Subject: Robot to patrol our broiler houses

Hello,

We run broiler houses and sell equipment to other growers. We need a small wheeled robot that patrols a house about three times a day. It should get the birds up and moving, and log what they live in: air temperature and humidity within half a metre of the floor, ammonia, carbon dioxide, light, litter temperature, and colour and thermal pictures. We expect to build 20 a year.

It must fit between feeder and drinker lines, so no more than 650 mm long or wide and 750 mm high. Two people lift it over door sills: 30 kg at most. It drives at 0.3 m/s, crosses litter ridges of 25 mm, turns on the spot, and runs eight hours on a charge from a 25.6 V lithium iron phosphate battery, the kind our chargers suit. Birds will sit on it; allow 5 kg.

The houses are dusty and damp, with ammonia in the air, and 33 °C when the chicks arrive. Between flocks it is washed down at low pressure.

No chick may get under the wheels from the front: on level litter, leave no gap above 40 mm there. On touching a bird it must stop before it presses with 5 N. It will hit a house post with a front corner (150 N). People will pull it forward by its top (150 N) and slap the emergency stop (150 N), which must sit at least 600 mm above the floor, as EN 60204-1 asks.

Our aim is €6,000 a robot to build, with no more than €5,000 spent on tooling in all. Our works does machining, woodwork, welding, sheet metal and several kinds of 3D printing. We buy in castings, forgings, mouldings, extrusions, rubber, plating and circuit boards.

Regards,
Equipment manager

## Design

**What the litter asks of the wheels**

My first budget is 20 kg. The tally of pieces comes nearer 23 kg, so I use 23 kg plus 5 kg of birds: 28 kg, or 275 N.

I first consider two driven wheels and a 100 mm castor. On a hard 25 mm ridge, a castor that carries a third of the weight (92 N) needs 92 × 43.3/25 = 159 N of push. The driven pair carries 183 N and, at a grip of 0.8, gives 146 N. It sticks. Four driven 200 mm wheels pull themselves up. I estimate the robot's own centre of mass 40 mm ahead of the middle, and the birds sit 80 mm behind it, so the front pair carries 156 N. It presses on the edge with 156/(0.75 + 0.8 × 0.66) = 122 N, and each wheel needs 122 × 0.8/2 × 0.1 m = 4.9 N m for a moment.

Steered wheels would need swing room and more joints, so I steer by skidding. On the spot the tyres scrub with 220 N at 140 mm, or 30.8 N m. Four wheels at 239 mm from the middle push 32 N on average, which is 3.2 N m; a wheel of the heavier front pair takes about 3.6.

**A tub round four motors and a battery**

The gearmotors lie across the body in line with their wheels, and the battery stands between the two pairs. It is 210 mm long, the gearboxes are 42 mm across, and 14 mm stays between them at each end for the battery tray's lips and some leads: the axles are 280 mm apart. Opposite motors end 16 mm from each other.

Everything that dislikes ammonia needs a closed body. A moulded one would use up the tooling money by itself. A welded tub, 320 × 470 mm, needs no tool. In 3 mm steel it weighs about 8.3 kg, and the robot would reach 28.5 kg of its 30. In 5052 aluminium it weighs 2.8 kg. It is laser-cut, folded, TIG-welded and powder-coated, with blind clinch nuts in its walls and rim, so that no screw there opens a leak. The four screws of the board plate, whose standoffs pass the floor, get sealant.

The lid is 1.5 mm sheet on a foam gasket. Spacers 2 mm high end the squeeze of the 3 mm foam. Under 50 N the lid sags about 0.0137 × 50 × 278²/21,600 = 2.5 mm, and the battery strap lies 4 mm below it.

**The drives**

The motor gives 92 mN m. Through 104:1 at 70% that is 6.7 N m. I rate the wheel at 4.5 N m and limit the current to 1.5 A, which is 6 N m. The gearbox is rated at 10 N m and the jaw coupling at 9. At 30 rpm the robot does 0.31 m/s.

A gearbox shaft shouldn't carry a wheel in dirty litter, so each wheel has its own axle in two 6202 bearings, 24 mm apart. The worst stance is on two diagonal wheels: 156 N down and 125 N sideways at the front tyre. The outer bearing then takes 156 × 57.5/24 + 12,500/24 = 895 N, against a static rating near 3.7 kN. The axle is stressed most at its O-ring groove, 12.6 mm across. Bending of 15.5 N m gives 79 MPa there, and the cap nut's 25 N m adds about 71 MPa. Stainless 303 yields near 240 MPa. The bending reverses at every turn, so the groove's sharp corners need a radius, and their fatigue has yet to be worked out.

A lip seal runs on a hardened, ground 420 sleeve, and a V-ring outside it turns with the sleeve. Mounts, housings and hubs are turned from 6061, with the seats that must line up cut in one holding. Each drive is a cartridge, built on the bench and pushed into the tub from outside.

The rim takes torque, weight and side pull together, so it is sintered PA12, which is nearly as strong across its layers as along them. The hub disc only holds the tyre's bead, so a PETG print will do.

**Meeting birds**

Rigid guards stand ahead of the wheels, 32 mm above the floor: over a 25 mm ridge and under the 40 mm gap. They reach 290 mm from the middle, and the tyres 284. A third guard closes the gap under the nose. Along all three runs a bought 570 mm ribbon switch that closes at 2 N. With a bird in sight the robot slows to 0.1 m/s. On a touch it stops, waits, and eases back 20 mm.

The two side guards are closed PETG shells with 2.5 mm walls and webbed legs. Under 150 N near the tip I expect about 2 mm of give, still to be tested.

**What stands above the deck**

Sensors move about in the first years, so I choose a frame of 25 mm slotted profile over welded tube; brackets then shift without drilling. A 150 N pull on the upper rail puts 75 N × 160 mm = 12 N m into each front post at the side rail. The profile's four solid corners alone give about 1,050 mm³, so 11 MPa; 6063-T6 yields near 170.

The computer can't go in the metal tub, which would smother its radio. It sits in a printed, sealed box between the front posts, with a hinged lid. A finned sink and fan keep the processor near 33 + 9 + 3.5 W × 5 K/W = 60 °C, if the box's air is 9 K over the house's. That rise is an estimate.

A second sealed enclosure on the right post holds the climate board. The temperature and humidity probe hangs from it, between 420 and 459 mm above the floor. The colour and thermal cameras tilt by hand, 30° each way, held by rubber washers.

The stop button's head is at 607 mm. Its 3 mm shelf is bolted to both the post and the upper rail, which keeps the rail from rolling. A 150 N blow, 23.5 mm from the post's face, gives 3.5 N m/90 mm³ = 39 MPa at the fold, against a yield near 160.

At 20 robots a year the housings are filament prints, and those that must stay dry get a clear sealing coat.

**Power and leads**

The battery is 25.6 V and 15 Ah, or 384 Wh. I expect a mean draw of 40 W. The stop button opens a relay and, separately, both motor drivers; the computer stays on. Leads with plugs on pass through split glands, a split entry frame or slit grommets.

**Building it and getting back in**

Nuts are pressed in before welding, while the press still reaches. Then come the board plate, the glands, the four cartridges, nose and guards, the front strip of the deck, the frame, the housings, the harness and the wheels. Battery and lid go in last, by the way they come out for service. The lid rises 64 mm, which takes it 6 mm over the tyres and 8 mm under the computer's box. It then goes forward 38 mm, clear of the rear posts, and out to the right. The wheels stay on.

**Check against the brief**

- Size: met. 560 mm long, 587 wide over the cap nuts, and at most 673 high as the camera tilts.
- Mass: met, about 23 kg.
- Speed: met on a clear floor, 0.31 m/s; missed among birds, at 0.1. A deeper, softer switching edge must give room to stop from 0.3.
- Three patrols a day, and birds up and moving: not shown. The route's length has to be set against speed and battery, and a flock's response tested.
- Turning on the spot: met, about 3.6 N m at a front wheel against 4.5 rated.
- Ridges: met for a single ridge, with 4.9 N m for a moment, which is over the rating but under the 6 N m limit. With the rear wheels on it, the guard's front edge drops to 16 mm, so a second ridge close ahead would touch. The longer wheelbase that the pull below calls for lessens this drop; the guards' height, 40 mm at most, has to be worked out with it.
- Eight hours: missed by a little. The robot turns for home at 20% charge, after 307/40 = 7.7 h. A 20 Ah pack must take its place: 410/40 = 10.2 h, for about 1.1 kg and some 70 mm more between the axles. The draw is to be tested.
- 5 kg of birds: met, 2.5 mm of sag.
- Gap in front: met, 32 mm on level litter.
- Stop before 5 N: missed at the sides and rear, which need switching edges too. In front, to be tested. The switch closes at 2 N, but the push while stopping isn't measured.
- Post strike at 150 N: to be tested.
- Pull on the frame: the posts hold; the bracket joints are to be tested, and the welded feet worked out: if the brackets slip, each takes 75 N × 437 mm = 33 N m. Standing up to it is missed if the wheels can't roll: with the centre of mass some 100 mm behind the front axle, a steady forward pull of about 39 N on the upper rail lifts the rear wheels, and about 100 N tips the robot over its guards. That can hurt someone and must change before release: it needs a longer wheelbase, ballast low at the rear and guards that can bear its weight, within the 650 mm and the 30 kg. The rear wheels will still lift, since holding them down takes a centre of mass 150 × 577/294 = 294 mm behind the front axle, so whether the guards then stop the fall must be tested. With birds, and 370 mm between axles, the most that the length allows before deeper switching edges take their share, a turn takes 0.8 × 343 × 185/(4 × 239) × 0.1 m = 5.3 N m a wheel, and ridges take more too, so the drives' 4.5 N m rating and their current limit must rise.
- Stop button: height met as drawn, 607 mm, but 3 mm of tread wear and the tyres' squash eat into the spare 7, so the shelf must sit higher; it holds. The rear wheels lift at about 195 N, by the same estimate.
- Readings: there is a sensor for each one named; their accuracy is to be tested.
- Probe height: met, under 460 mm.
- Battery voltage: met.
- Dust, washing, ammonia and 33 °C: to be tested. One miss is plain already: the hinge of the computer's box and the nut under the stop button are brass, which cracks in damp ammonia. Both must be stainless steel before release, as must the melted-in inserts, which are usually brass.
- Cost: not costed; parts and tooling have to be priced against the €6,000 and €5,000. Folded sheet, stock profile, prints and bought drives serve it, and no piece that we make needs a mould.

None of the changes called for above is in the model yet: it still has axles 280 mm apart, the 15 Ah pack, the present guards at 32 mm, drives rated at 4.5 N m with a 1.5 A limit, and the brass hinge and nut, and it has no ballast and no switch at the sides or rear.

Three weak spots stay open. The rear has no contact sensor, hence the 20 mm limit on backing. A chick slides at about 1 N, so it is nudged along and trips the switch only once it sticks; unless the buyer allows that, it needs a lighter switch. The gas heads sit at 506 and 562 mm, above the birds' heads; I must ask whether they should come down.

design.py (build123d, millimetres) builds the pieces and their assembly, and ends with product, the parts list, where each made piece names the folder of its shop programs. Its other words: bodies: what moves as one, the first standing still; joins: how the copies of a body hold; joints: a tree, each at 0 in the pose drawn; after: joints that move first; holds_by: the pair that keeps a setting, or hand, or load; stops: copies that meet at the end of a range; rolls: how it runs on the floor; cables: drawn only; order: each copy with the way it comes from, and how far; show: about six seconds of the product at work; along: threaded on before the wire is fixed; carries: the load of its use; yearly: how many are made in a year; spec: the ratings, loads, sizes and flows of such a product; drives: what moves each axis; tools: tool points with their payload. Part 1 of 4:

FILE: design.py
"""Poultry house monitoring robot: four-wheel skid steer. x to the right, y forward, z up."""
from math import acos, cos, radians, sin, tan

from build123d import *


# ---------------------------------------------------------------- sizes
M3_CLEAR, M4_CLEAR, M5_CLEAR, M6_CLEAR = 3.4, 4.5, 5.5, 6.6
CLINCH_HOLE = {3: 4.2, 4: 5.4, 5: 6.4}  # self-clinching nuts
STANDOFF_HOLE = {3: 4.2, 4: 7.1}  # self-clinching standoffs
PILOT = {2.2: 1.9, 2.9: 2.4}  # tapping screws in plastic
GLAND_HOLE = 12.3  # M12 x 1.5 glands and vents
SPLIT_HOLE = 16.3  # M16 x 1.5 split glands; a six-pole plug passes it
GROMMET_HOLE, GROMMET_BARB, GROMMET_D, GROMMET_FLANGE = 8, 9.2, 10.5, 1.5  # slit grommets; a camera's 7 x 3 plug passes the hole
PANEL_HOLE, PANEL_NOTCH = 22.3, (3.2, 13)  # IEC 60947-5-1 panel units; width of the key notch, and its end from the axis
THIN_FOAM, THIN_GAP = 2, 1.4  # gaskets of the small housings, free and squeezed
EDGE_BREAK = 0.3  # brushed onto the cut edges that a hand or a bird meets, on pieces too large to tumble

# Wheels
TYRE_D, TYRE_W, TYRE_X, SHOULDER_R = 200, 90, 194, 15
TREAD_PITCHES, TREAD_DEPTH, TREAD_GROOVE, TREAD_ANGLE = 30, 3, 5, 30
TYRE_BORE = 113  # stretched onto the rim
AXLE_Y, AXLE_Z = 140, TYRE_D / 2
DISC_D, DISC_T, DISC_FACE = 130, 4, 283
RIM_X, RIM_D, RIM_WALL, RIM_RIBS, RIM_BORE = 195, 116, 3, 8, 46  # inside of the rim
HUB_X, HUB_FLANGE_X, HUB_FLANGE_T, HUB_SHOULDER_X, HUB_END = 238, 245, 8, 268, 273
HUB_NOSE_D, HUB_FLANGE_D, HUB_BODY_D, HUB_PILOT_D, HUB_CIRCLE = 28, 64, 30, 24, 50
WASHER_T, WASHER_D, CAP_NUT_H, CAP_NUT_DEPTH = 2.5, 28, 18, 14.5  # ISO 7089 and DIN 917, M14, tightened to 25 N m; they lie in a recess of the disc

# Tub
TUB_W, TUB_L, TUB_Z, DECK_Z, TUB_T = 320, 470, 38, 140, 3
TUB_X, TUB_Y, FLOOR_Z = TUB_W / 2, TUB_L / 2, TUB_Z + TUB_T
RIM_LAND = 18  # width of the tub's sealing rim
LID_T, LID_EDGE, LID_GAP, FOAM_T = 1.5, 12, 2, 3
LID_Z = DECK_Z + LID_GAP
NOTCH_X, NOTCH_Y, NOTCH_LAND = 121, 178, 14
LID_SEAM, SEAM_GAP, SEAM_ROW = 150, 0.5, 11  # between the lid and the front strip; a row of screws lies on each side of it
OPENING_FRONT = LID_SEAM - TUB_T - RIM_LAND  # the rim has a bar under the seam
SPACER_D = 8  # spacers in the foam, which the lid is screwed down on
END_SCREWS, END_SCREW_Y = (-95, 0, 95), 223
LID_SCREWS = [(s * 148, LID_SEAM - SEAM_ROW - 103 * k) for s in (1, -1) for k in range(4)] + [(x, -END_SCREW_Y) for x in END_SCREWS]
HAND_SCREWS = [(s * 50, LID_SEAM - SEAM_ROW) for s in (1, -1)]  # under the blue box, so knurled
STRIP_SCREWS = [(92 * k - 138, LID_SEAM + SEAM_ROW) for k in range(4)] + [(x, END_SCREW_Y) for x in END_SCREWS]
DECK_SCREWS = LID_SCREWS + HAND_SCREWS + STRIP_SCREWS
LID_LIFT, LID_SHIFT = 64, 38  # the lid's way out: up over the tyres, forward off the rear posts, and out to the right
TRUNK_X, TRUNK_Y, MAIN_AT = 135, -191, (-137, 192)  # glands under the rim, with 20 mm or more round each axis for a spanner
TUB_VENT_Y, TUB_VENT_Z = 70, 108  # left wall

# Drive cartridge: stations along the axle from the robot's middle, all
MOTOR_X, MOTOR_CIRCLE, MOTOR_PILOT, MOTOR_SHAFT, MOTOR_SHAFT_L = 130, 35, 28, 12, 20  # 42 mm planetary gearbox face
MOUNT_D, MOUNT_BORE, MOUNT_FLOOR, FLANGE_D, FLANGE_CIRCLE = 50, 43, 5, 80, 66
SEAL_T, SEAL_GAP = 1.5, 1.2  # flat rubber gaskets, free and squeezed
MOUNT_LAND_D, LID_STOP_D = 55, 6  # what bears beside these gaskets and ends the squeeze
MOUNT_FLANGE_X, JOINT_X, FLANGE_FACE, HOUSING_END = TUB_X + SEAL_GAP, 168, 176, 222
HOUSING_D, HOUSING_THROAT, SPIGOT_L, SPIGOT_D = 44, 30, 6, MOUNT_BORE - 0.04
ORING_X, ORING_GROOVE_D, ORING_GROOVE_W = JOINT_X - 2.5, 40.6, 2  # O-ring 40 x 1.5
BEARING_BORE, BEARING_D, BEARING_W, BEARING_X = 15, 35, 11, (176, 200)  # 6202
CIRCLIP_X, CIRCLIP_D, CIRCLIP_GROOVE = BEARING_X[1] + BEARING_W + 0.1, 37, 1.6  # DIN 472 35 x 1.5
LIP_W, SLEEVE_D, SLEEVE_X = 7, 20, BEARING_X[1] + BEARING_W  # DIN 3760 20 x 35 x 7
AXLE_RING_X, AXLE_GROOVE_D = 220, 12.6  # O-ring 12 x 1.5 under the sleeve
COUPLING_D, COUPLING_HUB, SPIDER_L, JAW_ANGLE, CLAMP_AT = 25, 11, 12, 54, (-8.75, 4.5)  # jaw coupling 25 x 34, and its clamp screw's seat
SPIDER_X = MOTOR_X + MOTOR_SHAFT_L  # both shafts end flush with their hubs
STUB_KEY_W, STUB_KEY_L, STUB_KEY_X, STUB_KEY_FLOOR, STUB_KEYWAY_TOP = 4, 12, 169, 3.5, 7.8  # DIN 6885 A 4 x 4 x 12 in both shafts
AXLE_X, STUB_D, COLLAR_D, SEAT_END, AXLE_END = SPIDER_X + SPIDER_L, MOTOR_SHAFT, 19, 271, 289
JOURNAL_D, SEAT_D = BEARING_BORE + 0.01, BEARING_BORE - 0.03  # pressed bearings, sliding hub
THREAD_D, THREAD_PITCH, RELIEF_D, RELIEF_W = 14, 1.5, 11.6, 3
KEY_W, KEY_L, KEY_X, KEY_FLOOR, KEYWAY_W, KEYWAY_TOP = 5, 25, 255, 4.5, 5.05, 9.8  # DIN 6885 A 5 x 5 x 25

# Frame of 25 x 25 profile with 6 mm slots; the slot nuts are set to their places with a gauge on the bench
PROFILE, SLOT_W, SLOT_LIP, SLOT_ROOM, SLOT_SHOULDER, SLOT_DEPTH, PROFILE_BORE = 25, 6.2, 2, 13, 4.6, 7.5, 5
HALF = PROFILE / 2
POST_X, POST_Y, RAIL_TOP, MAST_TOP, CAP_T = 145, 220, 430, 590, 2
RAIL_Z, UPPER_Z, OUTER_X = RAIL_TOP - HALF, MAST_TOP - HALF, POST_X + HALF
REAR_POST_L, FRONT_POST_L = RAIL_TOP - CAP_T - DECK_Z, MAST_TOP - DECK_Z
SIDE_RAIL_L, UPPER_RAIL_L, POST_THREAD = 2 * POST_Y - PROFILE, 2 * POST_X - PROFILE, 20
FOOT_D, FOOT_SPIGOT, FOOT_BORE, FOOT_GRIP = 18, 15, 11, 18
PLATE_T, PLATE_PITCH, PLATE_EDGE = 3, 22.5, 10
BRACKET_LEG, BRACKET_W, BRACKET_T, BRACKET_HOLE = 28, 20, 4, 18
BRACKET_TAB, TAB_W, TAB_H = (3, 8), 6, 1.5  # a key under each leg, which sits in the slot
MAST_TIE_Z, POST_TIE_Z, MOUNT_RISE = 520, 368, 3.2  # ties on the front posts for the leads of colour camera, stop button and thermometers

# Stop button: facing up, with its head over 600 above the floor, on a shelf that joins the right post and the upper rail
STOP_AT, STOP_H, SHELF_Z, SHELF_T, SHELF_W, SHELF_FRONT = (123, 256), 44, 563, 3, 60, 20
SHELF_BOLT = POST_X - STOP_AT[0]

# Inside the tub
CHASSIS_Z, CHASSIS_T, STANDOFF_H, PCB_T, PCB_HOLE = 46, 2, 8, 1.6, 3.2
CHASSIS_TOP, PCB_Z = CHASSIS_Z + CHASSIS_T, CHASSIS_Z + STANDOFF_H
CHASSIS_FIXINGS = [(a * 84, b * 119) for a in (1, -1) for b in (1, -1)]
BATTERY, TRAY_T, TRAY_LIP, STRAP_W, STRAP_FOOT, STRAP_SCREW_X = (140, 210, 85), 1.5, 20, 30, 93, 84
BATTERY_Z, STUD_Y, STUD_Z, GAUGE_Y = CHASSIS_TOP + TRAY_T, 83, 115, 55
EAR_T = 2
CONVERTER, CONVERTER_PITCH, CONVERTER_AT = (32, 46, 18), 56, (110, -79)
CHOPPER, CHOPPER_PITCH, CHOPPER_AT = (38, 46, 22), 56, (114, -12)  # brake chopper
STRIP, STRIP_PITCH, STRIP_AT = (22, 60, 14), 70, (-113, -68)
RELAY, RELAY_PITCH, RELAY_AT = (28, 28, 25), 38, (-113, 3)
FUSE, FUSE_PITCH, FUSE_AT = (18, 40, 20), 50, (-113, 72)
UNITS = [(CONVERTER_AT, CONVERTER_PITCH), (STRIP_AT, STRIP_PITCH), (RELAY_AT, RELAY_PITCH), (FUSE_AT, FUSE_PITCH), (CHOPPER_AT, CHOPPER_PITCH)]

# Boards: size, and the middle of each socket
PCB_INSET, PCB_R = 4.5, 2
DRIVER, DRIVER_AT = (90, 46), (48, -186)  # one for each side
DRIVER_SOCKETS = {"power": (8, 14), "signal": (0, -16), "motor a": (-23, 14), "motor b": (23, 14)}
CONTROLLER, CONTROLLER_AT = (60, 90), (107, 67)
CONTROLLER_SOCKETS = {"left": (7, 39), "right": (2, -39), "battery": (-16.5, -39), "power": (23, -26), "coil": (23, -13), "trunk": (23, 4), "nose": (23, 25)}
HUB_BOARD, HUB_BOARD_AT = (80, 64), (67, -6)
HUB_SOCKETS = {"trunk": (-24, 26), "left": (-11, 26), "left pod": (1, 26), "right pod": (13, 26), "right": (25, 26), "climate": (34, 9), "power": (33, -8), "fan": (26, -26),
               "stop": (16, -26), "charge": (5, -26), "computer": (-14, -26)}
CLIMATE, CLIMATE_AT = (62, 84), (-18, 0)
CLIMATE_SOCKETS = {"light": (25, 25), "ammonia": (25, 13), "bus": (25, 0), "carbon dioxide": (25, -13), "probe": (25, -25)}

# Blue box
BOX_W, BOX_L, BOX_Y, BOX_Z, SEAM_Z, BOX_TOP, BOX_R = 216, 118, 159, 226, 343, 406, 6
BOX_WALL, BOX_RIM, BOX_RIM_H, BOSS_H = 3, 8, 14, 6
BOX_H, BOX_LID_H = SEAM_Z - LID_GAP / 2 - BOX_Z, BOX_TOP - SEAM_Z - LID_GAP / 2
BOX_REAR, BOX_FRONT, BOX_PCB_Z = BOX_Y - BOX_L / 2, BOX_Y + BOX_L / 2, BOX_Z + BOX_WALL + BOSS_H
HINGE_L, LEAF_W, LEAF_T, KNUCKLE_D, KNUCKLES, HINGE_SCREW_Z, HINGE_SCREW_X = 165, 12, 1.2, 4.4, 11, 7.5, (-72, 0, 72)
HINGE_PAD_W, HINGE_PAD_T = 8, 1.5  # a pad inside the rim behind each hinge screw, which keeps its hole blind
HINGE_Y, LID_SWING, BOX_VENT_Z = BOX_REAR - KNUCKLE_D / 2, 172, 375
LUG_X, LUG_W, LUG_REACH = 85, 16, (41, 49)  # two lugs on the lid's back, from the hinge pin, on which it lies open
LATCH_OUT, LATCH_W, LATCH_L, LATCH_T, LATCH_Z = 12, 28, 21, 8, SEAM_Z + LID_GAP / 2  # ears on box and lid, which the thumb screw draws together
FERRULE_D, FERRULE_FLANGE, LATCH_THREAD, LATCH_TRAVEL = 8, 1.5, 6, 7.5  # captive screw
ANGLE_Z, ANGLE_H, ANGLE_T, ANGLE_FOOT, ANGLE_START = (249, 330), 20, 7, 6, 120  # each hanger: a rib on the box's side, and a bracket on the post
RIB_END, RIB_HEAD = POST_Y - HALF - ANGLE_FOOT, (15, 9)  # the rib's thick end
RIB_SCREWS = [(8.5, -5), (8.5, 5)]  # out from the wall and up; their inserts lie outside it, so nothing pierces the box
ENTRY, ENTRY_Z, ENTRY_CUT, ENTRY_SCREWS, ENTRY_SINK = (147, 58, 17), 275, (112, 36), (130, 32), 5  # split cable entry in the front, on a 24-pole connector's cut-out
ENTRY_ROWS = [{"trunk": 5, "thermal": 3.5, "pods": 3.5, "colour": 3.5, "climate": 4}, {"main": 6.5, "left": 3, "stop": 4, "power": 5, "right": 3}]  # its leads' diameters
TWIN = 4  # the pods' two leads lie so far to each side in a twin grommet
ENTRY_LEADS = {name: (21 * (k - 2), 9 - 18 * row, d) for row, leads in enumerate(ENTRY_ROWS) for k, (name, d) in enumerate(leads.items())}
PANEL_Z, ISOLATOR_Y, SOCKET_Y = 292, 178, 127  # left wall, clear above the tyres
COMPUTER_AT, PILLAR_H = (-24, -14), 16  # middle of the Raspberry Pi's 58 x 49 holes; its card faces the open middle of the box
COMPUTER_HOLES = [(a * 29, b * 24.5) for a in (1, -1) for b in (1, -1)]
SINK_HOLES, FREE_HOLES = COMPUTER_HOLES[::3], COMPUTER_HOLES[1:3]  # the antenna lies by a free one, between card and header
CHIP_X, CHIP_H, COOLER, FIN_H, FAN = -3.5, 2.8, (30, 38, 2), 14, (30, 30, 7)  # processor with its thermal pad, and the cooler on it
SINK_ARM = 6  # width of the cooler's arms and feet
COOLER_TOP = PCB_T + CHIP_H + COOLER[2]

# Rangers and nose
RANGER_PITCH, RANGER_D, RANGER_Z, RANGER_HOLES = 32, 18, 295, [(26, 9), (-26, -9)]
HOLDER_H, HOLDER_L, HOLDER_W, HOLDER_EAR, HOLDER_SCREW, RANGER_WALL = 18, 68, 30, 4, 41.5, 7
CHEEK_L, CHEEK_H = 49, 10  # the holder's cheek behind the post
NOSE_W, NOSE_Z, NOSE_TOP, NOSE_Y, NOSE_BACK_T, NOSE_FRONT, NOSE_WALL = 90, 92, 203, 252, 6, 283, 3
NOSE_H, NOSE_SEAM = NOSE_TOP - NOSE_Z, NOSE_Y + NOSE_BACK_T
NOSE_GLAND_Z, NOSE_BOLT_X, NOSE_RANGER_Z, NOSE_SINK, NOSE_DRAIN = 114, 27, 170, 4.5, (40, 6)
LAMP_AT = (-16, 171)
NOSE_SCREWS = [(a * (NOSE_W / 2 - 6), z) for a in (1, -1) for z in (6, NOSE_H - 6)]

# Guards: side outline ahead of the tub's front wall
GUARD_IN, GUARD_OUT, GUARD_Z, GUARD_WALL = 50, 290, 32, 2.5
GUARD_H = DECK_Z - GUARD_Z
GUARD_OUTLINE = [(22, GUARD_H), (39, 0), (79, 0), (83, 12), (40, GUARD_H)]
GUARD_LEGS, GUARD_BOLT_Z, GUARD_GRIP, GUARD_RIB = (62, 128), (66, 116), 16, 208
LEG_WEB, LEG_BOSS, GUARD_DRAIN_Y = 6, 16, 48
MIDDLE_H, MIDDLE_LEG, MIDDLE_REAR, MIDDLE_WALL, GUARD_GAP = 56, 30, 58, 4, 1  # the guard under the nose
EDGE, EDGE_Y, EDGE_Z = (570, 14, 5), 80, 11  # switching edge on a flat of the guards' knee, their foremost line

# Carrier across the front of the frame
CARRIER_X, CARRIER_REAR, BAR_REAR, BAR_FRONT, ARM_IN, ARM_OUT = 224, 185, 288, 320, 125, 167
CARRIER_PLATE_T, CARRIER_H, CARRIER_WALL, CARRIER_BOLT_Y, CARRIER_GRIP = 2, 22, 2.5, 196, 8
CARRIER_SCREWS, CARRIER_BOSS_D = [(14, 296), (100, 296), (134, 262), (168, 296)], 7
CARRIER_CABLE, CARRIER_HOLE = (POST_X, 246), 12  # each thermometer's lead leaves close to its post; its JST PH 4 plug, 9.8 x 4.5, passes the hole
CARRIER_DRAINS, DRAIN_D = [(x, 308) for x in (-120, -60, 0, 60, 120)], 5
POD, POD_AT = (42, 30, 25), (200, 304)
POD_SCREW, POD_GRIP, POD_FLOOR, POD_AIM = 16, 4, 7, 25  # the thermometer looks ahead of the guard by POD_AIM degrees
THERMOMETER, POD_DRAIN = (17, 12, 6), (8, (-9.5, -5.5))  # its potted body; a slot at the lowest edge of its seat

# Black housing on the right rail
BLACK, BLACK_Y, BLACK_WALL, BLACK_BACK_T = (74, 85, 48), 35, 2.5, 3
BLACK_BOLT, BLACK_SCREWS, BLACK_GLAND_X, BLACK_GLAND_Z = 24, [(a * 30, b * 35.5) for a in (1, -1) for b in (1, -1)], 18, (-12, -19)

# Grey enclosure on the right front post
GREY, GREY_Z, GREY_WALL, GREY_LID_T, PAD_T = (110, 150, 60), 534, 3, 8, 5
GREY_X, GREY_DEPTH = OUTER_X + PAD_T, GREY[2] - GREY_LID_T - THIN_GAP
GREY_SCREWS, GREY_SINK, GREY_PILLAR = [(a * 45, b * 67) for a in (1, -1) for b in (1, -1)], 3.6, 5
GREY_BOLT, GREY_GLAND, GREY_BOSS_H = 43, (33, -17), 9
GREY_RIB = (3, 12)  # width of the lid's two ribs, and their depth below its rim
SENSOR_Y, SENSOR_X = 23, 28  # light sensor and probe, from the middle of the enclosure's back
GAS_HEADS = [(28, 27), (-28, 27)]  # ammonia and carbon dioxide heads in the front wall, which keep the house air out of the enclosure

# Camera
PIVOT_Y, PIVOT_Z, TILT, TILT_RANGE = 227, 615, 40, 30
STAND_W, STAND_T, STAND_TOP, STAND_BOLT, EAR_IN, EAR_OUT, EAR_R = 54, 6, 7, 11, 17, 25, 10
HEAD_W, HEAD_BASE, HEAD_TOP, HEAD_REAR, HEAD_SEAM, HEAD_WALL, COVER_T = 66, 12, 55, -17, 4, 2.5, 3
WASHER_GAP, FRICTION_D, FRICTION_T = 1.5, 12, 2  # rubber washers between head and ears
TAB_R, TAB_HALF, STOP_BLOCK, STOP_BLOCK_TOP, PIVOT_SINK = 14, 20, 14, -7, 3
LENS_X, LENS_Z, MODULE_Y, MODULE_HOLE = 13, (HEAD_BASE + HEAD_TOP) / 2, -10, 10.5
COVER_SCREWS = [(a * 28.5, LENS_Z + b * 17) for a in (1, -1) for b in (1, -1)]
WINDOW_D, WINDOW_T, COLOUR_LEAD, THERMAL_LEAD_Z = 16, 1.5, (8, -9), 20
HEAD_RIM, HEAD_STOP_D = HEAD_SEAM - THIN_GAP, 4.4
HEAD_BOSS_D = 8.5  # the gasket bears on it all round each cover screw

# ---------------------------------------------------------------- modelling helpers
UP, DOWN, RIGHT, LEFT, AHEAD, BEHIND = (0, 0, 1), (0, 0, -1), (1, 0, 0), (-1, 0, 0), (0, 1, 0), (0, -1, 0)
SIDES = (1, -1)
CUT = Mode.SUBTRACT


def at(point, way=UP, x=None):
    """A place whose z axis points along way."""
    return Plane(origin=point, x_dir=x or (AHEAD if way[0] else RIGHT), z_dir=way).location


def block(x, y, z, mode=Mode.ADD):
    """A box between two values of x, of y and of z."""
    with Locations((sum(x) / 2, sum(y) / 2, sum(z) / 2)):
        Box(abs(x[1] - x[0]), abs(y[1] - y[0]), abs(z[1] - z[0]), mode=mode)


def both(size):
    return (-size / 2, size / 2)


def bosses(places, d, height):
    """Round bosses that rise from the places."""
    with Locations(*places):
        Cylinder(d / 2, height, align=(Align.CENTER, Align.CENTER, Align.MIN))


def holes(places, d, depth):
    """Flat-bottomed holes that sink from the places."""
    with Locations(*places):
        Cylinder(d / 2, depth, align=(Align.CENTER, Align.CENTER, Align.MAX), mode=CUT)


def level(points, z):
    return [(x, y, z) for x, y in points]


def ring_of(circle, z, count=4, start=45):
    """Points on a bolt circle."""
    return [(circle / 2 * cos(a), circle / 2 * sin(a), z) for a in (radians(start + 360 / count * k) for k in range(count))]


def corners(size, inset=PCB_INSET):
    return [(a * (size[0] / 2 - inset), b * (size[1] / 2 - inset)) for a in SIDES for b in SIDES]


def outline(points, plane=Plane.XY, radius=0):
    """A sketch through the points, with rounded corners if a radius is given."""
    with BuildSketch(plane) as sketch:
        with BuildLine():
            Polyline(*points, close=True)
        make_face()
        if radius:
            fillet(sketch.vertices(), radius)
    return sketch.sketch


def rounded(size, radius, plane=Plane.XY):
    with BuildSketch(plane) as sketch:
        RectangleRounded(size[0], size[1], radius)
    return sketch.sketch


def height(z):
    return Plane.XY.offset(z)


def inset(size, by):
    return (size[0] - 2 * by, size[1] - 2 * by)


def spin(points, mode=Mode.ADD):
    """Revolves a half section of (diameter, z) points about Z."""
    revolve(outline([(d / 2, z) for d, z in points], Plane.XZ), Axis.Z, mode=mode)


def hexagon(flats, z, length, mode=Mode.ADD, plane=Plane.XY):
    with BuildSketch(plane.offset(z)) as sketch:
        RegularPolygon(flats / 2, 6, major_radius=False)
    extrude(sketch.sketch, length, mode=mode)


def folded(points, thickness, plane):
    """The section of a folded sheet along a middle line; inside radius one thickness."""
    with BuildSketch(plane) as sketch:
        with BuildLine():
            FilletPolyline(*points, radius=1.5 * thickness)
        trace(line_width=thickness)
    return sketch.sketch


def cut_edges(sheet, thickness):
    """The edges round a folded sheet's outline, on both of its sides."""
    narrow = [face for face in sheet.faces().filter_by(GeomType.PLANE) if 2 * face.area < thickness * face.outer_wire().length]
    edges = [edge for face in narrow for edge in face.edges()]
    return [edge for edge in edges if edges.count(edge) == 1]


def mirrored(points):
    """A half outline on +x, closed by its mirror image."""
    return points + [(-x, y) for x, y in reversed(points)]


def pillared(size, wall, screws, pillar, plane):
    """A housing's room, which steps in round its four screws."""
    x, y = (side / 2 - wall for side in size[:2])
    px, py = (side - pillar for side in screws)
    return outline(mirrored([(px, -y), (px, -py), (x, -py), (x, py), (px, py), (px, y)]), plane, radius=min(2, pillar / 4))


def panel_holes(places, depth):
    """Holes for 22 mm units, with the key notch along x."""
    holes(places, PANEL_HOLE, depth)
    with Locations(*places):
        Box(PANEL_NOTCH[1], PANEL_NOTCH[0], depth, align=(Align.MIN, Align.CENTER, Align.MAX), mode=CUT)


# ---------------------------------------------------------------- tub
POSTS = [(s * POST_X, y) for y in (-POST_Y, POST_Y) for s in SIDES]
GUARD_BOLTS = [(s * x, z) for s in SIDES for x in GUARD_LEGS for z in GUARD_BOLT_Z] + [(s * MIDDLE_LEG, GUARD_BOLT_Z[0]) for s in SIDES]
NOSE_BOLTS = [(s * NOSE_BOLT_X, NOSE_GLAND_Z) for s in SIDES]


def drive(k, x):
    """The place on axle k (rear right, front right, front left, rear left) at station x; z points outward."""
    side, end = [(1, -1), (1, 1), (-1, 1), (-1, -1)][k]
    return at((side * x, end * AXLE_Y, AXLE_Z), (side, 0, 0), (0, end, 0))


def on_axles(x, points=((0, 0, 0),), turn=(0, 0, 0)):
    return [drive(k, x) * Pos(point) * Rot(*turn) for k in range(4) for point in points]


def make_tub(brushed=True):
    """Floor and side walls in one channel; origin in the middle of the underside."""
    wall, top, drop = TUB_X - TUB_T / 2, DECK_Z - TUB_Z, Pos(0, 0, -TUB_Z)
    with BuildPart() as part:
        extrude(folded([(-wall, top), (-wall, TUB_T / 2), (wall, TUB_T / 2), (wall, top)], TUB_T, Plane.XZ), TUB_Y, both=True)
        if brushed:  # the inner edges go into the welds
            chamfer([edge for edge in cut_edges(part, TUB_T) if any(abs(v.X) > wall or v.Z < TUB_T / 2 for v in edge.vertices())], EDGE_BREAK)
        holes([drop * p for p in on_axles(TUB_X)], MOUNT_D + 0.5, TUB_T)
        holes([drop * p for p in on_axles(TUB_X, ring_of(FLANGE_CIRCLE, 0))], CLINCH_HOLE[5], TUB_T)
        holes([drop * at((-TUB_X, TUB_VENT_Y, TUB_VENT_Z), LEFT)], GLAND_HOLE, TUB_T)
        holes(level(CHASSIS_FIXINGS, TUB_T), STANDOFF_HOLE[4], TUB_T)
        holes(level(POSTS, TUB_T), FOOT_SPIGOT + 0.2, TUB_T)
    return part.part


def end_wall():
    """The outline of an end wall, which fills the channel; origin on the tub's floor."""
    with BuildSketch() as sketch:
        Rectangle(TUB_W - 2 * TUB_T, DECK_Z - FLOOR_Z, align=(Align.CENTER, Align.MIN))
        fillet(sketch.vertices().group_by(Axis.Y)[0], TUB_T)
    return sketch.sketch


def make_rear_wall(brushed=True):
    with BuildPart() as part:
        extrude(end_wall(), TUB_T)
        if brushed:  # the other edges go into the welds
            chamfer(part.edges().group_by(Axis.Y)[-1].sort_by(Axis.Z)[-1], EDGE_BREAK)
    return part.part


def make_front_wall(brushed=True):
    with BuildPart() as part:
        extrude(end_wall(), TUB_T)
        if brushed:
            chamfer(part.edges().group_by(Axis.Y)[-1].sort_by(Axis.Z)[0], EDGE_BREAK)
        holes([(x, z - FLOOR_Z, TUB_T) for x, z in GUARD_BOLTS + NOSE_BOLTS], CLINCH_HOLE[5], TUB_T)
        holes([(0, NOSE_GLAND_Z - FLOOR_Z, TUB_T)], SPLIT_HOLE, TUB_T)
    return part.part


def notched(x, rear, front):
    """An outline from y = rear to y = front, whose corners step in round the posts."""
    half = [(NOTCH_X, rear), (NOTCH_X, -NOTCH_Y)] * (rear < -NOTCH_Y) + [(x, max(rear, -NOTCH_Y)), (x, min(front, NOTCH_Y))] + [(NOTCH_X, NOTCH_Y), (NOTCH_X, front)] * (front > NOTCH_Y)
    return mirrored(half)


def openings(depth):
    """Cuts the large opening over battery, fuse and boards, and the small one over the nose's gland."""
    x, y, step, shoulder = TUB_X - TUB_T - RIM_LAND, TUB_Y - TUB_T - RIM_LAND, NOTCH_X - NOTCH_LAND, NOTCH_LAND - NOTCH_Y
    for half in ([(step, -y), (step, shoulder), (x, shoulder), (x, OPENING_FRONT)], [(step, 2 * LID_SEAM - OPENING_FRONT), (step, y)]):
        extrude(outline(mirrored(half), radius=10), depth, dir=UP, mode=CUT)


def make_tub_rim():
    with BuildPart() as part:
        block(both(TUB_W - 2 * TUB_T), both(TUB_L - 2 * TUB_T), (0, TUB_T))
        openings(TUB_T)
        holes(level(POSTS, TUB_T), FOOT_SPIGOT + 0.2, TUB_T)
        holes(level(DECK_SCREWS, TUB_T), CLINCH_HOLE[4], TUB_T)
        holes([(TRUNK_X, TRUNK_Y, TUB_T), (*MAIN_AT, TUB_T)], GLAND_HOLE, TUB_T)
        holes([(-TRUNK_X, TRUNK_Y, TUB_T)], SPLIT_HOLE, TUB_T)
    return part.part


def make_post_foot():
    """A pillar from floor to rim, through which the post's bolt is reached from below."""
    top = DECK_Z - TUB_Z
    with BuildPart() as part:
        spin([(FOOT_BORE, 0), (FOOT_SPIGOT - 0.8, 0), (FOOT_SPIGOT, 0.4), (FOOT_SPIGOT, TUB_T), (FOOT_D, TUB_T), (FOOT_D, top - TUB_T), (FOOT_SPIGOT, top - TUB_T),
              (FOOT_SPIGOT, top - 0.4), (FOOT_SPIGOT - 0.8, top), (M6_CLEAR, top), (M6_CLEAR, top - FOOT_GRIP), (FOOT_BORE, top - FOOT_GRIP)])
    return part.part


def deck_sheet(way, screws, brushed):
    """The deck behind (way -1) or ahead of the seam: a sheet with three raised edges, notched round the posts."""
    flat_x, flat_y, middle, seam = TUB_X - 4 * LID_T, TUB_Y - 4 * LID_T, LID_T / 2, LID_SEAM + way * SEAM_GAP / 2
    with BuildPart() as part:
        extrude(outline(notched(flat_x, *sorted((seam, way * flat_y)))), LID_T, dir=UP)
        for s in SIDES:
            side = [(s * flat_x, middle), (s * (TUB_X - middle), middle), (s * (TUB_X - middle), LID_EDGE)]
            extrude(folded(side, LID_T, Plane.XZ.offset(-seam)), abs(way * NOTCH_Y - seam), dir=(0, way, 0))
        end = [(way * flat_y, middle), (way * (TUB_Y - middle), middle), (way * (TUB_Y - middle), LID_EDGE)]
        extrude(folded(end, LID_T, Plane.YZ), NOTCH_X, both=True)
        if brushed:
            chamfer(cut_edges(part, LID_T), EDGE_BREAK)
        holes(level(screws, LID_T), M4_CLEAR, LID_T)
    return part.part


def make_lid(brushed=True):
    """Short enough to pass between the posts lying level, with the wheels on."""
    return deck_sheet(-1, LID_SCREWS + HAND_SCREWS, brushed)


def make_front_strip(brushed=True):
    return deck_sheet(1, STRIP_SCREWS, brushed)


def make_lid_gasket():
    with BuildPart() as part:
        extrude(outline(notched(TUB_X - TUB_T, TUB_T - TUB_Y, TUB_Y - TUB_T), radius=2), FOAM_T)
        openings(FOAM_T)
        holes(level(DECK_SCREWS, FOAM_T), SPACER_D, FOAM_T)
    return part.part


# ---------------------------------------------------------------- board plate, battery and boards
DRIVERS = [Pos(s * DRIVER_AT[0], DRIVER_AT[1], PCB_Z) * Rot(0, 0, 180) for s in SIDES]
CONTROLLER_PLACE = Pos(*CONTROLLER_AT, PCB_Z)
PCB_FIXINGS = [((place * Pos(x, y)).position.X, (place * Pos(x, y)).position.Y)
               for place, size in [(DRIVERS[0], DRIVER), (DRIVERS[1], DRIVER), (CONTROLLER_PLACE, CONTROLLER)] for x, y in corners(size)]
UNIT_FIXINGS = [(x, y + s * pitch / 2) for (x, y), pitch in UNITS for s in SIDES]
STRAP_FIXINGS = [(s * STRAP_SCREW_X, 0) for s in SIDES]


def make_board_plate():
    with BuildPart() as part:
        extrude(outline(mirrored([(97, -211), (97, -150), (137, -122), (137, OPENING_FRONT - 3)]), radius=6), CHASSIS_T)
        extrude(rounded(inset(BATTERY, 20), 10), CHASSIS_T, mode=CUT)  # window under the battery's tray
        holes(level(CHASSIS_FIXINGS, CHASSIS_T), M4_CLEAR, CHASSIS_T)
        holes(level(PCB_FIXINGS, CHASSIS_T), STANDOFF_HOLE[3], CHASSIS_T)
        holes(level(UNIT_FIXINGS, CHASSIS_T), CLINCH_HOLE[3], CHASSIS_T)
        holes(level(STRAP_FIXINGS, CHASSIS_T), CLINCH_HOLE[4], CHASSIS_T)
    return part.part


def make_battery_tray():
    lip = BATTERY[1] / 2 + 0.5 + TRAY_T / 2
    with BuildPart() as part:
        extrude(folded([(-lip, TRAY_LIP), (-lip, TRAY_T / 2), (lip, TRAY_T / 2), (lip, TRAY_LIP)], TRAY_T, Plane.YZ), BATTERY[0] / 2, both=True)
        extrude(rounded((2 * STRAP_FOOT, STRAP_W), 3), TRAY_T)
        holes(level(STRAP_FIXINGS, TRAY_T), M4_CLEAR, TRAY_T)
    return part.part


def make_battery_strap():
    leg, foot, top = BATTERY[0] / 2 + 0.5 + TRAY_T / 2, TRAY_T / 2, BATTERY[2] + LID_GAP + TRAY_T / 2
    with BuildPart() as part:
        extrude(folded(mirrored([(STRAP_FOOT, foot), (leg, foot), (leg, top)]), TRAY_T, Plane.XZ), STRAP_W / 2, both=True)
        holes(level(STRAP_FIXINGS, TRAY_T), M4_CLEAR + 0.5, TRAY_T)
    return part.part


def make_battery_pad():
    with BuildPart() as part:
        extrude(rounded((BATTERY[0] - 20, STRAP_W), 3), FOAM_T)
    return part.part


def bare_board(size):
    with BuildPart() as part:
        extrude(rounded(size, PCB_R), PCB_T)
        holes(level(corners(size), PCB_T), PCB_HOLE, PCB_T)
    return part.part


def make_motor_driver():
    return bare_board(DRIVER)


def make_controller():
    return bare_board(CONTROLLER)


def make_sensor_hub():
    return bare_board(HUB_BOARD)


def make_climate_board():
    return bare_board(CLIMATE)


# ---------------------------------------------------------------- drive cartridge and wheel; z along the axle, outward
def make_motor_mount():
    """A cup on the gearbox's face, with a flange whose land lies on the tub, inside the gasket."""
    flange, face = MOUNT_FLANGE_X - MOTOR_X, JOINT_X - MOTOR_X
    with BuildPart() as part:
        spin([(MOTOR_PILOT + 0.05, 0), (MOUNT_D - 2, 0), (MOUNT_D, 1), (MOUNT_D, flange - SEAL_GAP), (MOUNT_LAND_D, flange - SEAL_GAP), (MOUNT_LAND_D, flange), (FLANGE_D, flange),
              (FLANGE_D, face - 0.5), (FLANGE_D - 1, face), (MOUNT_BORE + 1, face), (MOUNT_BORE, face - 1), (MOUNT_BORE, MOUNT_FLOOR), (MOTOR_PILOT + 0.05, MOUNT_FLOOR)])
        holes(ring_of(MOTOR_CIRCLE, MOUNT_FLOOR), M4_CLEAR, MOUNT_FLOOR)
        holes(ring_of(FLANGE_CIRCLE, face), M5_CLEAR, face - flange)
        holes(ring_of(FLANGE_CIRCLE, face, 2, 0), 3, face - flange)  # M3
    return part.part


def make_bearing_housing():
    """Origin on the joint face, which the spigot passes."""
    face, end, seat, clip, ring = (x - JOINT_X for x in (FLANGE_FACE, HOUSING_END, BEARING_X[0], CIRCLIP_X, ORING_X))
    with BuildPart() as part:
        spin([(HOUSING_THROAT, -SPIGOT_L), (SPIGOT_D - 1, -SPIGOT_L), (SPIGOT_D, 0.5 - SPIGOT_L), (SPIGOT_D, 0), (FLANGE_D, 0), (FLANGE_D, face - 0.5), (FLANGE_D - 1, face),
              (HOUSING_D, face), (HOUSING_D, end - 1), (HOUSING_D - 2, end), (BEARING_D + 1, end), (BEARING_D, end - 1), (BEARING_D, seat), (HOUSING_THROAT, seat)])
        spin([(BEARING_D - 1, clip), (CIRCLIP_D, clip), (CIRCLIP_D, clip + CIRCLIP_GROOVE), (BEARING_D - 1, clip + CIRCLIP_GROOVE)], CUT)
        low, high = ring - ORING_GROOVE_W / 2, ring + ORING_GROOVE_W / 2
        spin([(ORING_GROOVE_D, low), (HOUSING_D, low), (HOUSING_D, high), (ORING_GROOVE_D, high)], CUT)
        holes(ring_of(FLANGE_CIRCLE, face), M5_CLEAR, face)
        holes(ring_of(FLANGE_CIRCLE, face, 2, 0), M3_CLEAR, face)
    return part.part


def make_drive_gasket():
    with BuildPart() as part:
        bosses([(0, 0, 0)], FLANGE_D, SEAL_T)
        holes([(0, 0, SEAL_T)], MOUNT_LAND_D + 0.5, SEAL_T)
        holes(ring_of(FLANGE_CIRCLE, SEAL_T), M5_CLEAR, SEAL_T)
    return part.part


KEYSEATS = [(STUB_KEY_X, STUB_KEY_W, STUB_KEY_L, STUB_KEY_FLOOR), (KEY_X, KEY_W, KEY_L, KEY_FLOOR)]


def make_axle():
    inner, collar, outer, seat, relief, end = (x - AXLE_X for x in (BEARING_X[0], BEARING_X[0] + BEARING_W, BEARING_X[1], SLEEVE_X, SEAT_END, AXLE_END))
    with BuildPart() as part:
        spin([(0, 0), (STUB_D - 1, 0), (STUB_D - 0.02, 0.5), (STUB_D - 0.02, inner - 0.5), (JOURNAL_D - 1, inner - 0.5), (JOURNAL_D, inner), (JOURNAL_D, collar), (COLLAR_D, collar),
              (COLLAR_D, outer), (JOURNAL_D, outer), (JOURNAL_D, seat), (SEAT_D, seat), (SEAT_D, relief - 0.5), (SEAT_D - 1, relief), (RELIEF_D, relief),
              (RELIEF_D, relief + RELIEF_W), (THREAD_D, relief + RELIEF_W), (THREAD_D, end - 1), (THREAD_D - 2, end), (0, end)])
        low, high = (AXLE_RING_X - AXLE_X + side for side in both(ORING_GROOVE_W))
        spin([(AXLE_GROOVE_D, low), (COLLAR_D, low), (COLLAR_D, high), (AXLE_GROOVE_D, high)], CUT)
        for x, width, length, floor in KEYSEATS:
            with BuildSketch(Plane(origin=(floor, 0, x - AXLE_X), x_dir=UP, z_dir=RIGHT)):
                SlotOverall(length, width)
            extrude(amount=width, mode=CUT)
    return part.part


def make_seal_sleeve():
    """Carries the nut's load from hub to bearing; the lip seal runs on it, so it is hardened and ground."""
    end = HUB_X - SLEEVE_X
    with BuildPart() as part:
        spin([(BEARING_BORE + 1, 0), (SLEEVE_D - 1, 0), (SLEEVE_D, 1), (SLEEVE_D, end - 1), (SLEEVE_D - 1, end), (BEARING_BORE, end), (BEARING_BORE, 0.5)])
    return part.part


def make_drive_hub():
    flange, shoulder, end = (x - HUB_X for x in (HUB_FLANGE_X, HUB_SHOULDER_X, HUB_END))
    face = flange + HUB_FLANGE_T
    with BuildPart() as part:
        spin([(BEARING_BORE + 1, 0), (HUB_NOSE_D - 1, 0), (HUB_NOSE_D, 0.5), (HUB_NOSE_D, flange), (HUB_FLANGE_D, flange), (HUB_FLANGE_D, face - 0.5), (HUB_FLANGE_D - 1, face),
              (HUB_BODY_D, face), (HUB_BODY_D, shoulder), (HUB_PILOT_D, shoulder), (HUB_PILOT_D, end - 0.5), (HUB_PILOT_D - 1, end), (BEARING_BORE, end), (BEARING_BORE, 0.5)])
        block((0, KEYWAY_TOP), both(KEYWAY_W), (0, end), CUT)
        holes(ring_of(HUB_CIRCLE, face), M5_CLEAR, HUB_FLANGE_T)
    return part.part


def make_rim():
    """Inner flange, barrel and a ribbed column that the hub bolts to."""
    seat, end, room, inside = HUB_FLANGE_X - RIM_X, DISC_FACE - DISC_T - RIM_X, HOUSING_END + 2 - RIM_X, RIM_D - 2 * RIM_WALL
    pilot = HUB_NOSE_D + 0.3
    with BuildPart() as part:
        spin([(RIM_BORE, 0), (DISC_D - 1, 0), (DISC_D, 0.5), (DISC_D, DISC_T), (RIM_D, DISC_T), (RIM_D, end - 1), (RIM_D - 1.5, end), (inside, end), (inside, DISC_T),
              (HUB_FLANGE_D, DISC_T), (HUB_FLANGE_D, seat), (pilot, seat), (pilot, room + (RIM_BORE - pilot) / 2), (RIM_BORE, room)])
        with PolarLocations((HUB_FLANGE_D + inside) / 4, RIM_RIBS):
            Box((inside - HUB_FLANGE_D) / 2 + 2, RIM_WALL, seat - 2, align=(Align.CENTER, Align.CENTER, Align.MIN))
        with PolarLocations(inside / 2 - 1.5, 4):  # keys for the disc
            Box(5, RIM_WALL, end - 1, align=(Align.CENTER, Align.CENTER, Align.MIN))
        holes(ring_of(HUB_CIRCLE, seat), 6, 10)  # M5 inserts
    return part.part


def make_hub_disc():
    """The wheel's plain outer face, which holds the tyre's outer bead; origin on that face."""
    spigot, boss, recess = RIM_D - 2 * RIM_WALL - 0.5, DISC_FACE - HUB_SHOULDER_X, DISC_FACE - HUB_END
    with BuildPart() as part:
        spin([(WASHER_D + 1, 0), (DISC_D - 1.6, 0), (DISC_D, -0.8), (DISC_D, -DISC_T), (spigot, -DISC_T), (spigot, -9), (spigot - 1.5, -10), (spigot - 6, -10),
              (spigot - 6, -DISC_T), (36, -DISC_T), (36, -boss), (HUB_PILOT_D + 0.3, -boss), (HUB_PILOT_D + 0.3, -recess), (WASHER_D + 1, -recess)])
        with Locations((0, 0, -DISC_T)):
            with PolarLocations(spigot / 4 + 7.5, RIM_RIBS, 22.5):
                Box(spigot / 2 - 19, RIM_WALL, 3, align=(Align.CENTER, Align.CENTER, Align.MAX))
            with PolarLocations(spigot / 2 - 1.5, 4):
                Box(6, RIM_WALL + 0.6, 6, align=(Align.CENTER, Align.CENTER, Align.MAX), mode=CUT)
    return part.part


# ---------------------------------------------------------------- frame
def profile_section():
    """The outer outline of the slotted profile, as (x, y) points."""
    core = SLOT_ROOM / 2 - (SLOT_DEPTH - SLOT_SHOULDER)
    half = [(HALF - SLOT_DEPTH, core), (HALF - SLOT_SHOULDER, SLOT_ROOM / 2), (HALF - SLOT_LIP, SLOT_ROOM / 2), (HALF - SLOT_LIP, SLOT_W / 2), (HALF, SLOT_W / 2)]
    side = [(x, -y) for x, y in reversed(half)] + half
    return [p for a, b in ((1, 0), (0, 1), (-1, 0), (0, -1)) for p in [(a * x - b * y, b * x + a * y) for x, y in side] + [((a - b) * HALF, (a + b) * HALF)]]


def profile(length, thread=0, brushed=False):
    with BuildPart() as part:
        with BuildSketch() as section:
            add(outline(profile_section()))
            fillet([v for v in section.vertices() if min(abs(v.X), abs(v.Y)) > HALF - 0.1], 1.5)
            Circle(PROFILE_BORE / 2, mode=CUT)
        extrude(amount=length)
        if brushed:
            chamfer(part.edges().group_by(Axis.Z)[-1], EDGE_BREAK)
        if thread:
            holes([at((0, 0, 0), DOWN)], 6, thread)  # M6
    return part.part


def make_rear_post():
    return profile(REAR_POST_L, POST_THREAD)


def make_front_post(brushed=True):
    """Its top has no cap, so the sawn edges are broken."""
    return profile(FRONT_POST_L, POST_THREAD, brushed)


def make_side_rail():
    return profile(SIDE_RAIL_L)


def make_upper_rail():
    return profile(UPPER_RAIL_L)


PLATE_HOLES = [(0, 0), (PLATE_PITCH, 0), (0, PLATE_PITCH)]


def make_corner_plate():
    tip = PLATE_PITCH + PLATE_EDGE
    with BuildPart() as part:
        extrude(outline([(-PLATE_EDGE, -PLATE_EDGE), (tip, -PLATE_EDGE), (tip, 6), (6, tip), (-PLATE_EDGE, tip)], radius=4), PLATE_T)
        holes(level(PLATE_HOLES, PLATE_T), M5_CLEAR, PLATE_T)
    return part.part


def make_stop_shelf():
    """An angle, bolted to the fronts of post and upper rail, so that the rail can't roll; origin on top of the shelf, under the button."""
    rail, bolts, middle = POST_Y + HALF - STOP_AT[1], UPPER_Z - SHELF_Z, SHELF_T / 2
    with BuildPart() as part:
        extrude(folded([(rail + middle, bolts + 10), (rail + middle, -middle), (SHELF_FRONT, -middle)], SHELF_T, Plane.YZ), SHELF_W / 2, both=True)
        fillet(part.edges().filter_by(Axis.Z).group_by(Axis.Y)[-1], 10)
        panel_holes([at((0, 0, 0), UP, AHEAD)], SHELF_T)
        holes([at((s * SHELF_BOLT, rail, bolts), BEHIND) for s in SIDES], M5_CLEAR, SHELF_T)
    return part.part


# ---------------------------------------------------------------- blue box
def box_shell(depth, up):
    """A shell whose open rim is thickened inward; it rises from its closed face at z = 0, along up."""
    size, inner = (BOX_W, BOX_L), BOX_R - BOX_WALL
    rim, back = depth - BOX_RIM_H, BOX_RIM - BOX_L / 2
    pad = [(back, rim), (back + HINGE_PAD_T, rim + 2 * HINGE_PAD_T), (back + HINGE_PAD_T, depth), (back, depth)]
    extrude(rounded(size, BOX_R), depth, dir=(0, 0, up))
    extrude(rounded(inset(size, BOX_WALL), inner, height(up * BOX_WALL)), rim - 6 - BOX_WALL, dir=(0, 0, up), mode=CUT)
    loft([rounded(inset(size, BOX_WALL), inner, height(up * (rim - 6))), rounded(inset(size, BOX_RIM), inner, height(up * rim))], mode=CUT)
    extrude(rounded(inset(size, BOX_RIM), inner, height(up * rim)), BOX_RIM_H, dir=(0, 0, up), mode=CUT)
    for x in HINGE_SCREW_X:
        extrude(outline([(y, up * z) for y, z in pad], Plane.YZ.offset(x)), HINGE_PAD_W / 2, both=True)


HUB_FIXINGS = [(HUB_BOARD_AT[0] + x, HUB_BOARD_AT[1] + y) for x, y in corners(HUB_BOARD[::-1])]  # the hub lies lengthwise

COMPUTER_FIXINGS = [(COMPUTER_AT[0] + x, COMPUTER_AT[1] + y) for x, y in COMPUTER_HOLES]
BOX_PANELS = [at((-BOX_W / 2, y, PANEL_Z), LEFT, UP) for y in (ISOLATOR_Y, SOCKET_Y)]
RIB_INSERTS = [at((s * (BOX_W / 2 + x), RIB_END, z + up), AHEAD) for s in SIDES for z in ANGLE_Z for x, up in RIB_SCREWS]


def make_box():
    front = lambda x, z: at((x, BOX_L / 2, z - BOX_Z), AHEAD)
    head, neck = RIB_HEAD[0], RIB_END - RIB_HEAD[1]
    rib = [(-1, ANGLE_START), (ANGLE_T, ANGLE_START), (ANGLE_T, neck - head + ANGLE_T), (head, neck), (head, RIB_END), (-1, RIB_END)]
    with BuildPart() as part:
        box_shell(BOX_H, 1)
        chamfer(part.edges().group_by(Axis.Z)[0], 1)
        bosses(level(HUB_FIXINGS, BOX_WALL), 6.5, BOSS_H)
        bosses(level(COMPUTER_FIXINGS, BOX_WALL), 10, PILLAR_H - 4)
        bosses(level(COMPUTER_FIXINGS, BOX_WALL), 6, PILLAR_H)
        holes(level(HUB_FIXINGS, BOX_WALL + BOSS_H), PILOT[2.9], BOSS_H + 1)
        holes(level(COMPUTER_FIXINGS, BOX_WALL + PILLAR_H), PILOT[2.2], 8)
        extrude(rounded(ENTRY_CUT, 2, Plane(front(0, ENTRY_Z))), -BOX_WALL, mode=CUT)
        holes([front(x, ENTRY_Z + z) for x, z in corners(ENTRY_SCREWS, 0)], M4_CLEAR, BOX_WALL)
        panel_holes([Pos(0, -BOX_Y, -BOX_Z) * place for place in BOX_PANELS], BOX_WALL)
        wall, ear = BOX_L / 2 - 0.5, LATCH_Z - BOX_Z
        extrude(outline([(wall, ear), (wall, ear - LATCH_T - LATCH_L), (wall + LATCH_L, ear - LATCH_T), (wall + LATCH_L, ear)], Plane.YZ), LATCH_W / 2, both=True)
        holes([(0, BOX_L / 2 + LATCH_OUT, ear)], 5, LATCH_THREAD + 1.5)  # M4 insert
        holes([at((x, -BOX_L / 2, SEAM_Z - HINGE_SCREW_Z - BOX_Z), BEHIND) for x in HINGE_SCREW_X], PILOT[2.9], 7.4)
        for s in SIDES:
            for z in ANGLE_Z:
                extrude(outline([(s * (BOX_W / 2 + x), y - BOX_Y) for x, y in rib], height(z - BOX_Z), radius=0.8), ANGLE_H / 2, both=True)
        holes([Pos(0, -BOX_Y, -BOX_Z) * place for place in RIB_INSERTS], 4, 7)  # M3 inserts
    return part.part


def make_box_lid():
    """Origin in the middle of its top."""
    front, pin, short = BOX_L / 2, SEAM_Z - BOX_TOP, radians(180 - LID_SWING)
    proud = lambda reach: KNUCKLE_D / 2 * (1 + 1 / cos(short)) + reach * tan(short)  # from the open lid's back to the box's
    with BuildPart() as part:
        box_shell(BOX_LID_H, -1)
        chamfer(part.edges().group_by(Axis.Z)[-1], 1.5)
        block(both(LATCH_W), (front - 0.5, front - 0.5 + LATCH_L), (-BOX_LID_H, LATCH_T - BOX_LID_H))
        holes([(0, front + LATCH_OUT, LATCH_T - BOX_LID_H)], FERRULE_D, LATCH_T)
        lug = [(1 - front, pin + reach) for reach in LUG_REACH] + [(-front - proud(reach), pin + reach) for reach in reversed(LUG_REACH)]
        for s in SIDES:
            extrude(outline(lug, Plane.YZ.offset(s * LUG_X)), LUG_W / 2, both=True)
        holes([at((0, -front, BOX_VENT_Z - BOX_TOP), BEHIND)], GLAND_HOLE, BOX_WALL)
        holes([at((x, -front, pin + HINGE_SCREW_Z), BEHIND) for x in HINGE_SCREW_X], PILOT[2.9], 7.4)
    return part.part


def make_box_gasket():
    with BuildPart() as part:
        extrude(rounded(inset((BOX_W, BOX_L), 1), BOX_R - 1), FOAM_T)
        extrude(rounded(inset((BOX_W, BOX_L), BOX_RIM), BOX_R - BOX_WALL), FOAM_T, mode=CUT)
    return part.part


def make_box_bracket():
    """A plate from the end of a rib to the post's rear face; origin where that face's plane meets the box's side."""
    with BuildPart() as part:
        block((0.5, OUTER_X - BOX_W / 2 - 0.5), (-ANGLE_FOOT, 0), both(ANGLE_H))
        fillet(part.edges().filter_by(Axis.Y), 1)
        holes([at((POST_X - BOX_W / 2, 0, 0), AHEAD)], M5_CLEAR, ANGLE_FOOT)
        holes([at((x, 0, up), AHEAD) for x, up in RIB_SCREWS], M3_CLEAR, ANGLE_FOOT)
    return part.part


# ---------------------------------------------------------------- rangers, nose and guards
def ranger_seat(place):
    """Holes for a ranger whose board lies at the place, behind a wall."""
    holes([place * Pos(s * RANGER_PITCH / 2, 0, RANGER_WALL) for s in SIDES], RANGER_D + 0.4, RANGER_WALL)
    holes([place * at((x, y, 0), DOWN) for x, y in RANGER_HOLES], PILOT[2.2], RANGER_WALL - 1.4)


def make_ranger_holder():
    """A bracket for the potted ranger, which drains down the post's slot; origin on the post's face, x along the post."""
    body, ear, seat = HOLDER_L / 2, HOLDER_SCREW + 8, HOLDER_H - RANGER_WALL
    with BuildPart() as part:
        extrude(outline(mirrored([(body, 0), (body, HOLDER_H - 4), (body - 4, HOLDER_H)]), Plane.XZ), HOLDER_W / 2, both=True)
        extrude(rounded((2 * ear, PROFILE + 1), 4), HOLDER_EAR)
        block(both(CHEEK_L), (-HOLDER_W / 2, -HALF - 0.25), (-CHEEK_H, 0))
        block(both(HOLDER_L - 8), both(HOLDER_W - 5), (0, seat), CUT)
        ranger_seat(Pos(0, 0, seat))
        holes([(s * HOLDER_SCREW, 0, HOLDER_EAR) for s in SIDES], M5_CLEAR, HOLDER_EAR)
        block(both(5), (0, HOLDER_W), (0, 8), CUT)  # way out for the lead
    return part.part


def nose_outline(y, by=0):
    return rounded(inset((NOSE_W, NOSE_H), by), 5 - by, Plane(origin=(0, y, NOSE_H / 2), x_dir=RIGHT, z_dir=BEHIND))


def make_nose_back():
    """A plate on a pad that lies against the tub; origin at the foot of the plate's front face."""
    pad = NOSE_SEAM - TUB_Y
    with BuildPart() as part:
        extrude(nose_outline(0), NOSE_BACK_T)
        extrude(rounded((NOSE_W - 12, 40), 5, Plane(origin=(0, 0, NOSE_GLAND_Z - NOSE_Z), x_dir=RIGHT, z_dir=BEHIND)), pad)
        holes([at((0, 0, NOSE_GLAND_Z - NOSE_Z), AHEAD)], 28, pad)
        holes([at((x, 0, z - NOSE_Z), AHEAD) for x, z in NOSE_BOLTS], M5_CLEAR, pad)
        holes([at((x, 0, z), AHEAD) for x, z in NOSE_SCREWS], 4, 5)  # M3 inserts
        holes([at((LAMP_AT[0], 0, LAMP_AT[1] - NOSE_Z), AHEAD)], 5.2, NOSE_BACK_T)
    return part.part


def make_nose_housing():
    """A hood over the potted ranger and the lamp; wash water leaves by the slot in its floor."""
    depth = NOSE_FRONT - NOSE_SEAM
    with BuildPart() as part:
        extrude(nose_outline(depth), depth)
        extrude(nose_outline(depth - NOSE_WALL, NOSE_WALL), depth, mode=CUT)
        block(both(62), (depth - RANGER_WALL, depth), (NOSE_RANGER_Z - NOSE_Z - 14, NOSE_RANGER_Z - NOSE_Z + 14))
        bosses([at((x, 0, z), AHEAD) for x, z in NOSE_SCREWS], 9, depth)
        ranger_seat(at((0, depth - RANGER_WALL, NOSE_RANGER_Z - NOSE_Z), AHEAD))
        holes([at((x, depth, z), AHEAD) for x, z in NOSE_SCREWS], M3_CLEAR, depth)
        holes([at((x, depth, z), AHEAD) for x, z in NOSE_SCREWS], 6, NOSE_SINK)
        block(both(NOSE_DRAIN[0]), (0, NOSE_DRAIN[1]), (0, NOSE_WALL), CUT)
    return part.part


def guard_side(x):
    return outline(GUARD_OUTLINE, Plane.YZ.offset(x), radius=3)


def guard_room(x, wall=GUARD_WALL):
    """The inside of the wedge, which leaves a wall behind the switching edge; its roof is pointed, so that it prints."""
    with BuildSketch(Plane.YZ.offset(x)) as sketch:
        add(outline(GUARD_OUTLINE))
        offset(amount=-wall, kind=Kind.INTERSECTION)
        with Locations((EDGE_Y - wall - 0.5, 0)):
            Rectangle(10, GUARD_H, align=Align.MIN, mode=CUT)
        with Locations(((GUARD_OUTLINE[0][0] + GUARD_OUTLINE[-1][0]) / 2 + wall, GUARD_H - wall)):
            Rectangle(GUARD_H, GUARD_H, rotation=-135, align=Align.MIN, mode=Mode.INTERSECT)
    return sketch.sketch


def guard_leg(top, bolts):
    """A web from the tub's wall to the guard's front, with a boss along each bolt."""
    _, _, (toe, _), (tip, knee), (front_top, _) = GUARD_OUTLINE
    heel, web, boss = TUB_Z - GUARD_Z, LEG_WEB / 2, LEG_BOSS / 2
    flank = [point for z in bolts for point in ((web, z - 4 - boss + web), (boss, z - 4), (boss, z + 4), (web, z + 4 + boss - web))]
    with BuildPart() as part:
        extrude(outline(mirrored([(web, 0), *flank, (web, top)]), Plane.XZ), tip, dir=AHEAD)
        extrude(outline([(0, GUARD_H), (0, heel), (heel, 0), (toe - 3, 0), (tip - 1, knee), (front_top - 2, GUARD_H)], Plane.YZ), LEG_BOSS, both=True, mode=Mode.INTERSECT)
    return part.part


def guard_cuts(bolts):
    """The flat for the switching edge, and the bolts' holes."""
    block(both(EDGE[0] + 1), (EDGE_Y, EDGE_Y + EDGE[2]), (0, GUARD_H), CUT)
    holes([at((x, 0, z), BEHIND) for x, z in bolts], M5_CLEAR, GUARD_GRIP)
    with BuildSketch(Plane.XZ.offset(-GUARD_GRIP)) as sketch:  # counterbores, drawn out to a point so that they print lying
        with Locations(*bolts):
            Circle(5)
            Rectangle(5, 5, rotation=45, align=Align.MIN)
    extrude(sketch.sketch, EDGE_Y, dir=AHEAD, mode=CUT)
